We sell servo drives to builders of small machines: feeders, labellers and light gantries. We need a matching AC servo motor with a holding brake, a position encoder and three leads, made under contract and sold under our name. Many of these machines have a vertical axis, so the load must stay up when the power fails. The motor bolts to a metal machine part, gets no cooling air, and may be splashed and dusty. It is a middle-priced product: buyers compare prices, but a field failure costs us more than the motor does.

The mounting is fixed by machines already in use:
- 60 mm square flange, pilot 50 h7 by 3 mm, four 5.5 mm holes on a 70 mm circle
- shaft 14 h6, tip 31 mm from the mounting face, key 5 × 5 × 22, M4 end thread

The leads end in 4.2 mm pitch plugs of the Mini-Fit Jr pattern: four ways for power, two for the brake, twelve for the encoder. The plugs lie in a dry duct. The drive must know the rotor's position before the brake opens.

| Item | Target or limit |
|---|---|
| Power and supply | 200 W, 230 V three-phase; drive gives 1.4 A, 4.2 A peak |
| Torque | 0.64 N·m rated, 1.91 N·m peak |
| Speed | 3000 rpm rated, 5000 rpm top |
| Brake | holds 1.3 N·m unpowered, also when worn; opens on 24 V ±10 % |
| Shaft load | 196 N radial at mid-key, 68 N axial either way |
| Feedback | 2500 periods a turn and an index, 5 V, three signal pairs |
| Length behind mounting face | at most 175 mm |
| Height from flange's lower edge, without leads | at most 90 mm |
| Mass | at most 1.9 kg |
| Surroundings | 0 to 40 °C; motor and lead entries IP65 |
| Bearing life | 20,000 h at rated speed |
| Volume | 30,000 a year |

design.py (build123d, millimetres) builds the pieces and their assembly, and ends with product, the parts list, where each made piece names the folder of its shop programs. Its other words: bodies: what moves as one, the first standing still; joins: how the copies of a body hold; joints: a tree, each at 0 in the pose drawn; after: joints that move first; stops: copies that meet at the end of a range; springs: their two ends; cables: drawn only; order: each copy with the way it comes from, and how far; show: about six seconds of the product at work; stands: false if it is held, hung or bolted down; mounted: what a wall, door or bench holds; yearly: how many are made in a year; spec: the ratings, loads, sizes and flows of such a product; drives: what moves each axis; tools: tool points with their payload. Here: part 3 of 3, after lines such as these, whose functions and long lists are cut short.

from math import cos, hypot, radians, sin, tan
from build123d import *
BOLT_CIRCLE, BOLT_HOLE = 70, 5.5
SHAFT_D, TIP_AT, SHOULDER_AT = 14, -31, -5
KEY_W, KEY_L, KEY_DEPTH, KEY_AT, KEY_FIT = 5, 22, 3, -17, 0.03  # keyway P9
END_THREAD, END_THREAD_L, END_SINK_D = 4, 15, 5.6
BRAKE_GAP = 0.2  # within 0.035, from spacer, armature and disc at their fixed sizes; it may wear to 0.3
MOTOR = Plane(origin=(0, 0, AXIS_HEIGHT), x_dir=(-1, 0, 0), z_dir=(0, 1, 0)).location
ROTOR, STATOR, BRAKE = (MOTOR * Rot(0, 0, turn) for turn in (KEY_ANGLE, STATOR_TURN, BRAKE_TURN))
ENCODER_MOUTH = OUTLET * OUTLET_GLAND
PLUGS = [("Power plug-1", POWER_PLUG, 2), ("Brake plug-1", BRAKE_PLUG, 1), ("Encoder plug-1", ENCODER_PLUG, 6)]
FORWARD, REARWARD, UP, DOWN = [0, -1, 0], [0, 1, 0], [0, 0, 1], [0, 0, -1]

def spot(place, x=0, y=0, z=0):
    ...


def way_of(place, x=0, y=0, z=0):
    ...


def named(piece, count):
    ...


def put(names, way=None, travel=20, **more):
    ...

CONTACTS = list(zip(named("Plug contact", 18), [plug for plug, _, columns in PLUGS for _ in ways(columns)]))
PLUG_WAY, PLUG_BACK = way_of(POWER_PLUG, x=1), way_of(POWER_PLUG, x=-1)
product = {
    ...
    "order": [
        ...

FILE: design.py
        {"group": "carrier", "steps": [put("Encoder carrier-1"), put("Encoder LED-1", REARWARD)]},
        put("@carrier", REARWARD),
        # Centring: the hub turns on a mandrel under a microscope, the disc is nudged until its track runs within 0.005, and the glue is cured.
        {"group": "disc", "steps": [put("Disc hub-1"), put("Code disc-1", REARWARD)]},
        put("Hub shim-1", REARWARD), put("@disc", REARWARD), put("Disc screw-1", REARWARD),
        {"group": "board", "steps": [put("Encoder board-1"), put("Board socket-1", REARWARD)]},
        put("@board", REARWARD), put(named("Board screw", 2), REARWARD, 25), put("Board plug-1", REARWARD),
        # Phasing: with the brake open, direct current from U to V holds the rotor on a pole. A pin spanner turns the hub until
        # the sensor's U edge and index lie there, and the disc screw is tightened through the board's bore.
        # cover, outlet, hood, gaskets, glands and backshell hang on their leads before these are connected
        {"group": "cover", "steps": [put("Encoder cover-1"), put("Cover O-ring-1", FORWARD)]},
        put("@cover", REARWARD, 35), put(named("Cover screw", 4), REARWARD, 40),
        put("Outlet gasket-1", UP), put("Encoder outlet-1", UP), put(named("Outlet screw", 2), UP),
        put("Small bush-2", way_of(ENCODER_MOUTH, z=1)), put("Small gland nut-2", way_of(ENCODER_MOUTH, z=1)),
        put("Hood gasket-1", UP), put("Earth lug-1", UP), put("Earth washer-1", UP), put("Earth screw-1", UP),
        {"group": "coil joint", "steps": [put("Coil socket-1"), put("Coil plug-1", FORWARD)]},
        put("@coil joint", UP), put("Cable hood-1", UP), put(named("Hood screw", 4), UP, 25),
        put(["Large bush-1", "Small bush-1"], FORWARD), put(["Large gland nut-1", "Small gland nut-1"], FORWARD),
        put("Oil seal-1", FORWARD, 40), put("Key-1", way_of(ROTOR, x=1), 10), put("Label-1", [1, 0, 0]),
        put([plug for plug, _, _ in PLUGS], UP), put([contact for contact, _ in CONTACTS], PLUG_BACK, 25), put("Backshell-1", PLUG_BACK),
    ],
    "show": [
        {"move": {"brake": BRAKE_GAP}, "seconds": 0.4},
        {"move": {"shaft": 1080}, "seconds": 2.4},
        {"move": {"shaft": 900}, "seconds": 0.8},
        {"move": {"shaft": 0}, "seconds": 2},
        {"move": {"brake": 0}, "seconds": 0.4},
    ],
    "stands": False,
    "mounted": ["Front shield-1"],
    "spec": {
        "grams": 1480,
        "volts": 230, "watts": 200, "ip": 65,
        "mates": [["Front shield-1", f"PCD {BOLT_CIRCLE}"], ["Shaft-1", f"M{END_THREAD}"]],
        "loads": [{"on": "Shaft-1", "newtons": 196, "way": DOWN, "at": spot(MOTOR, z=KEY_AT)},
                  {"on": "Shaft-1", "newtons": 68, "way": REARWARD, "at": spot(MOTOR, z=TIP_AT)},
                  {"joint": "shaft", "newton_metres": 1.91}],
    },
}
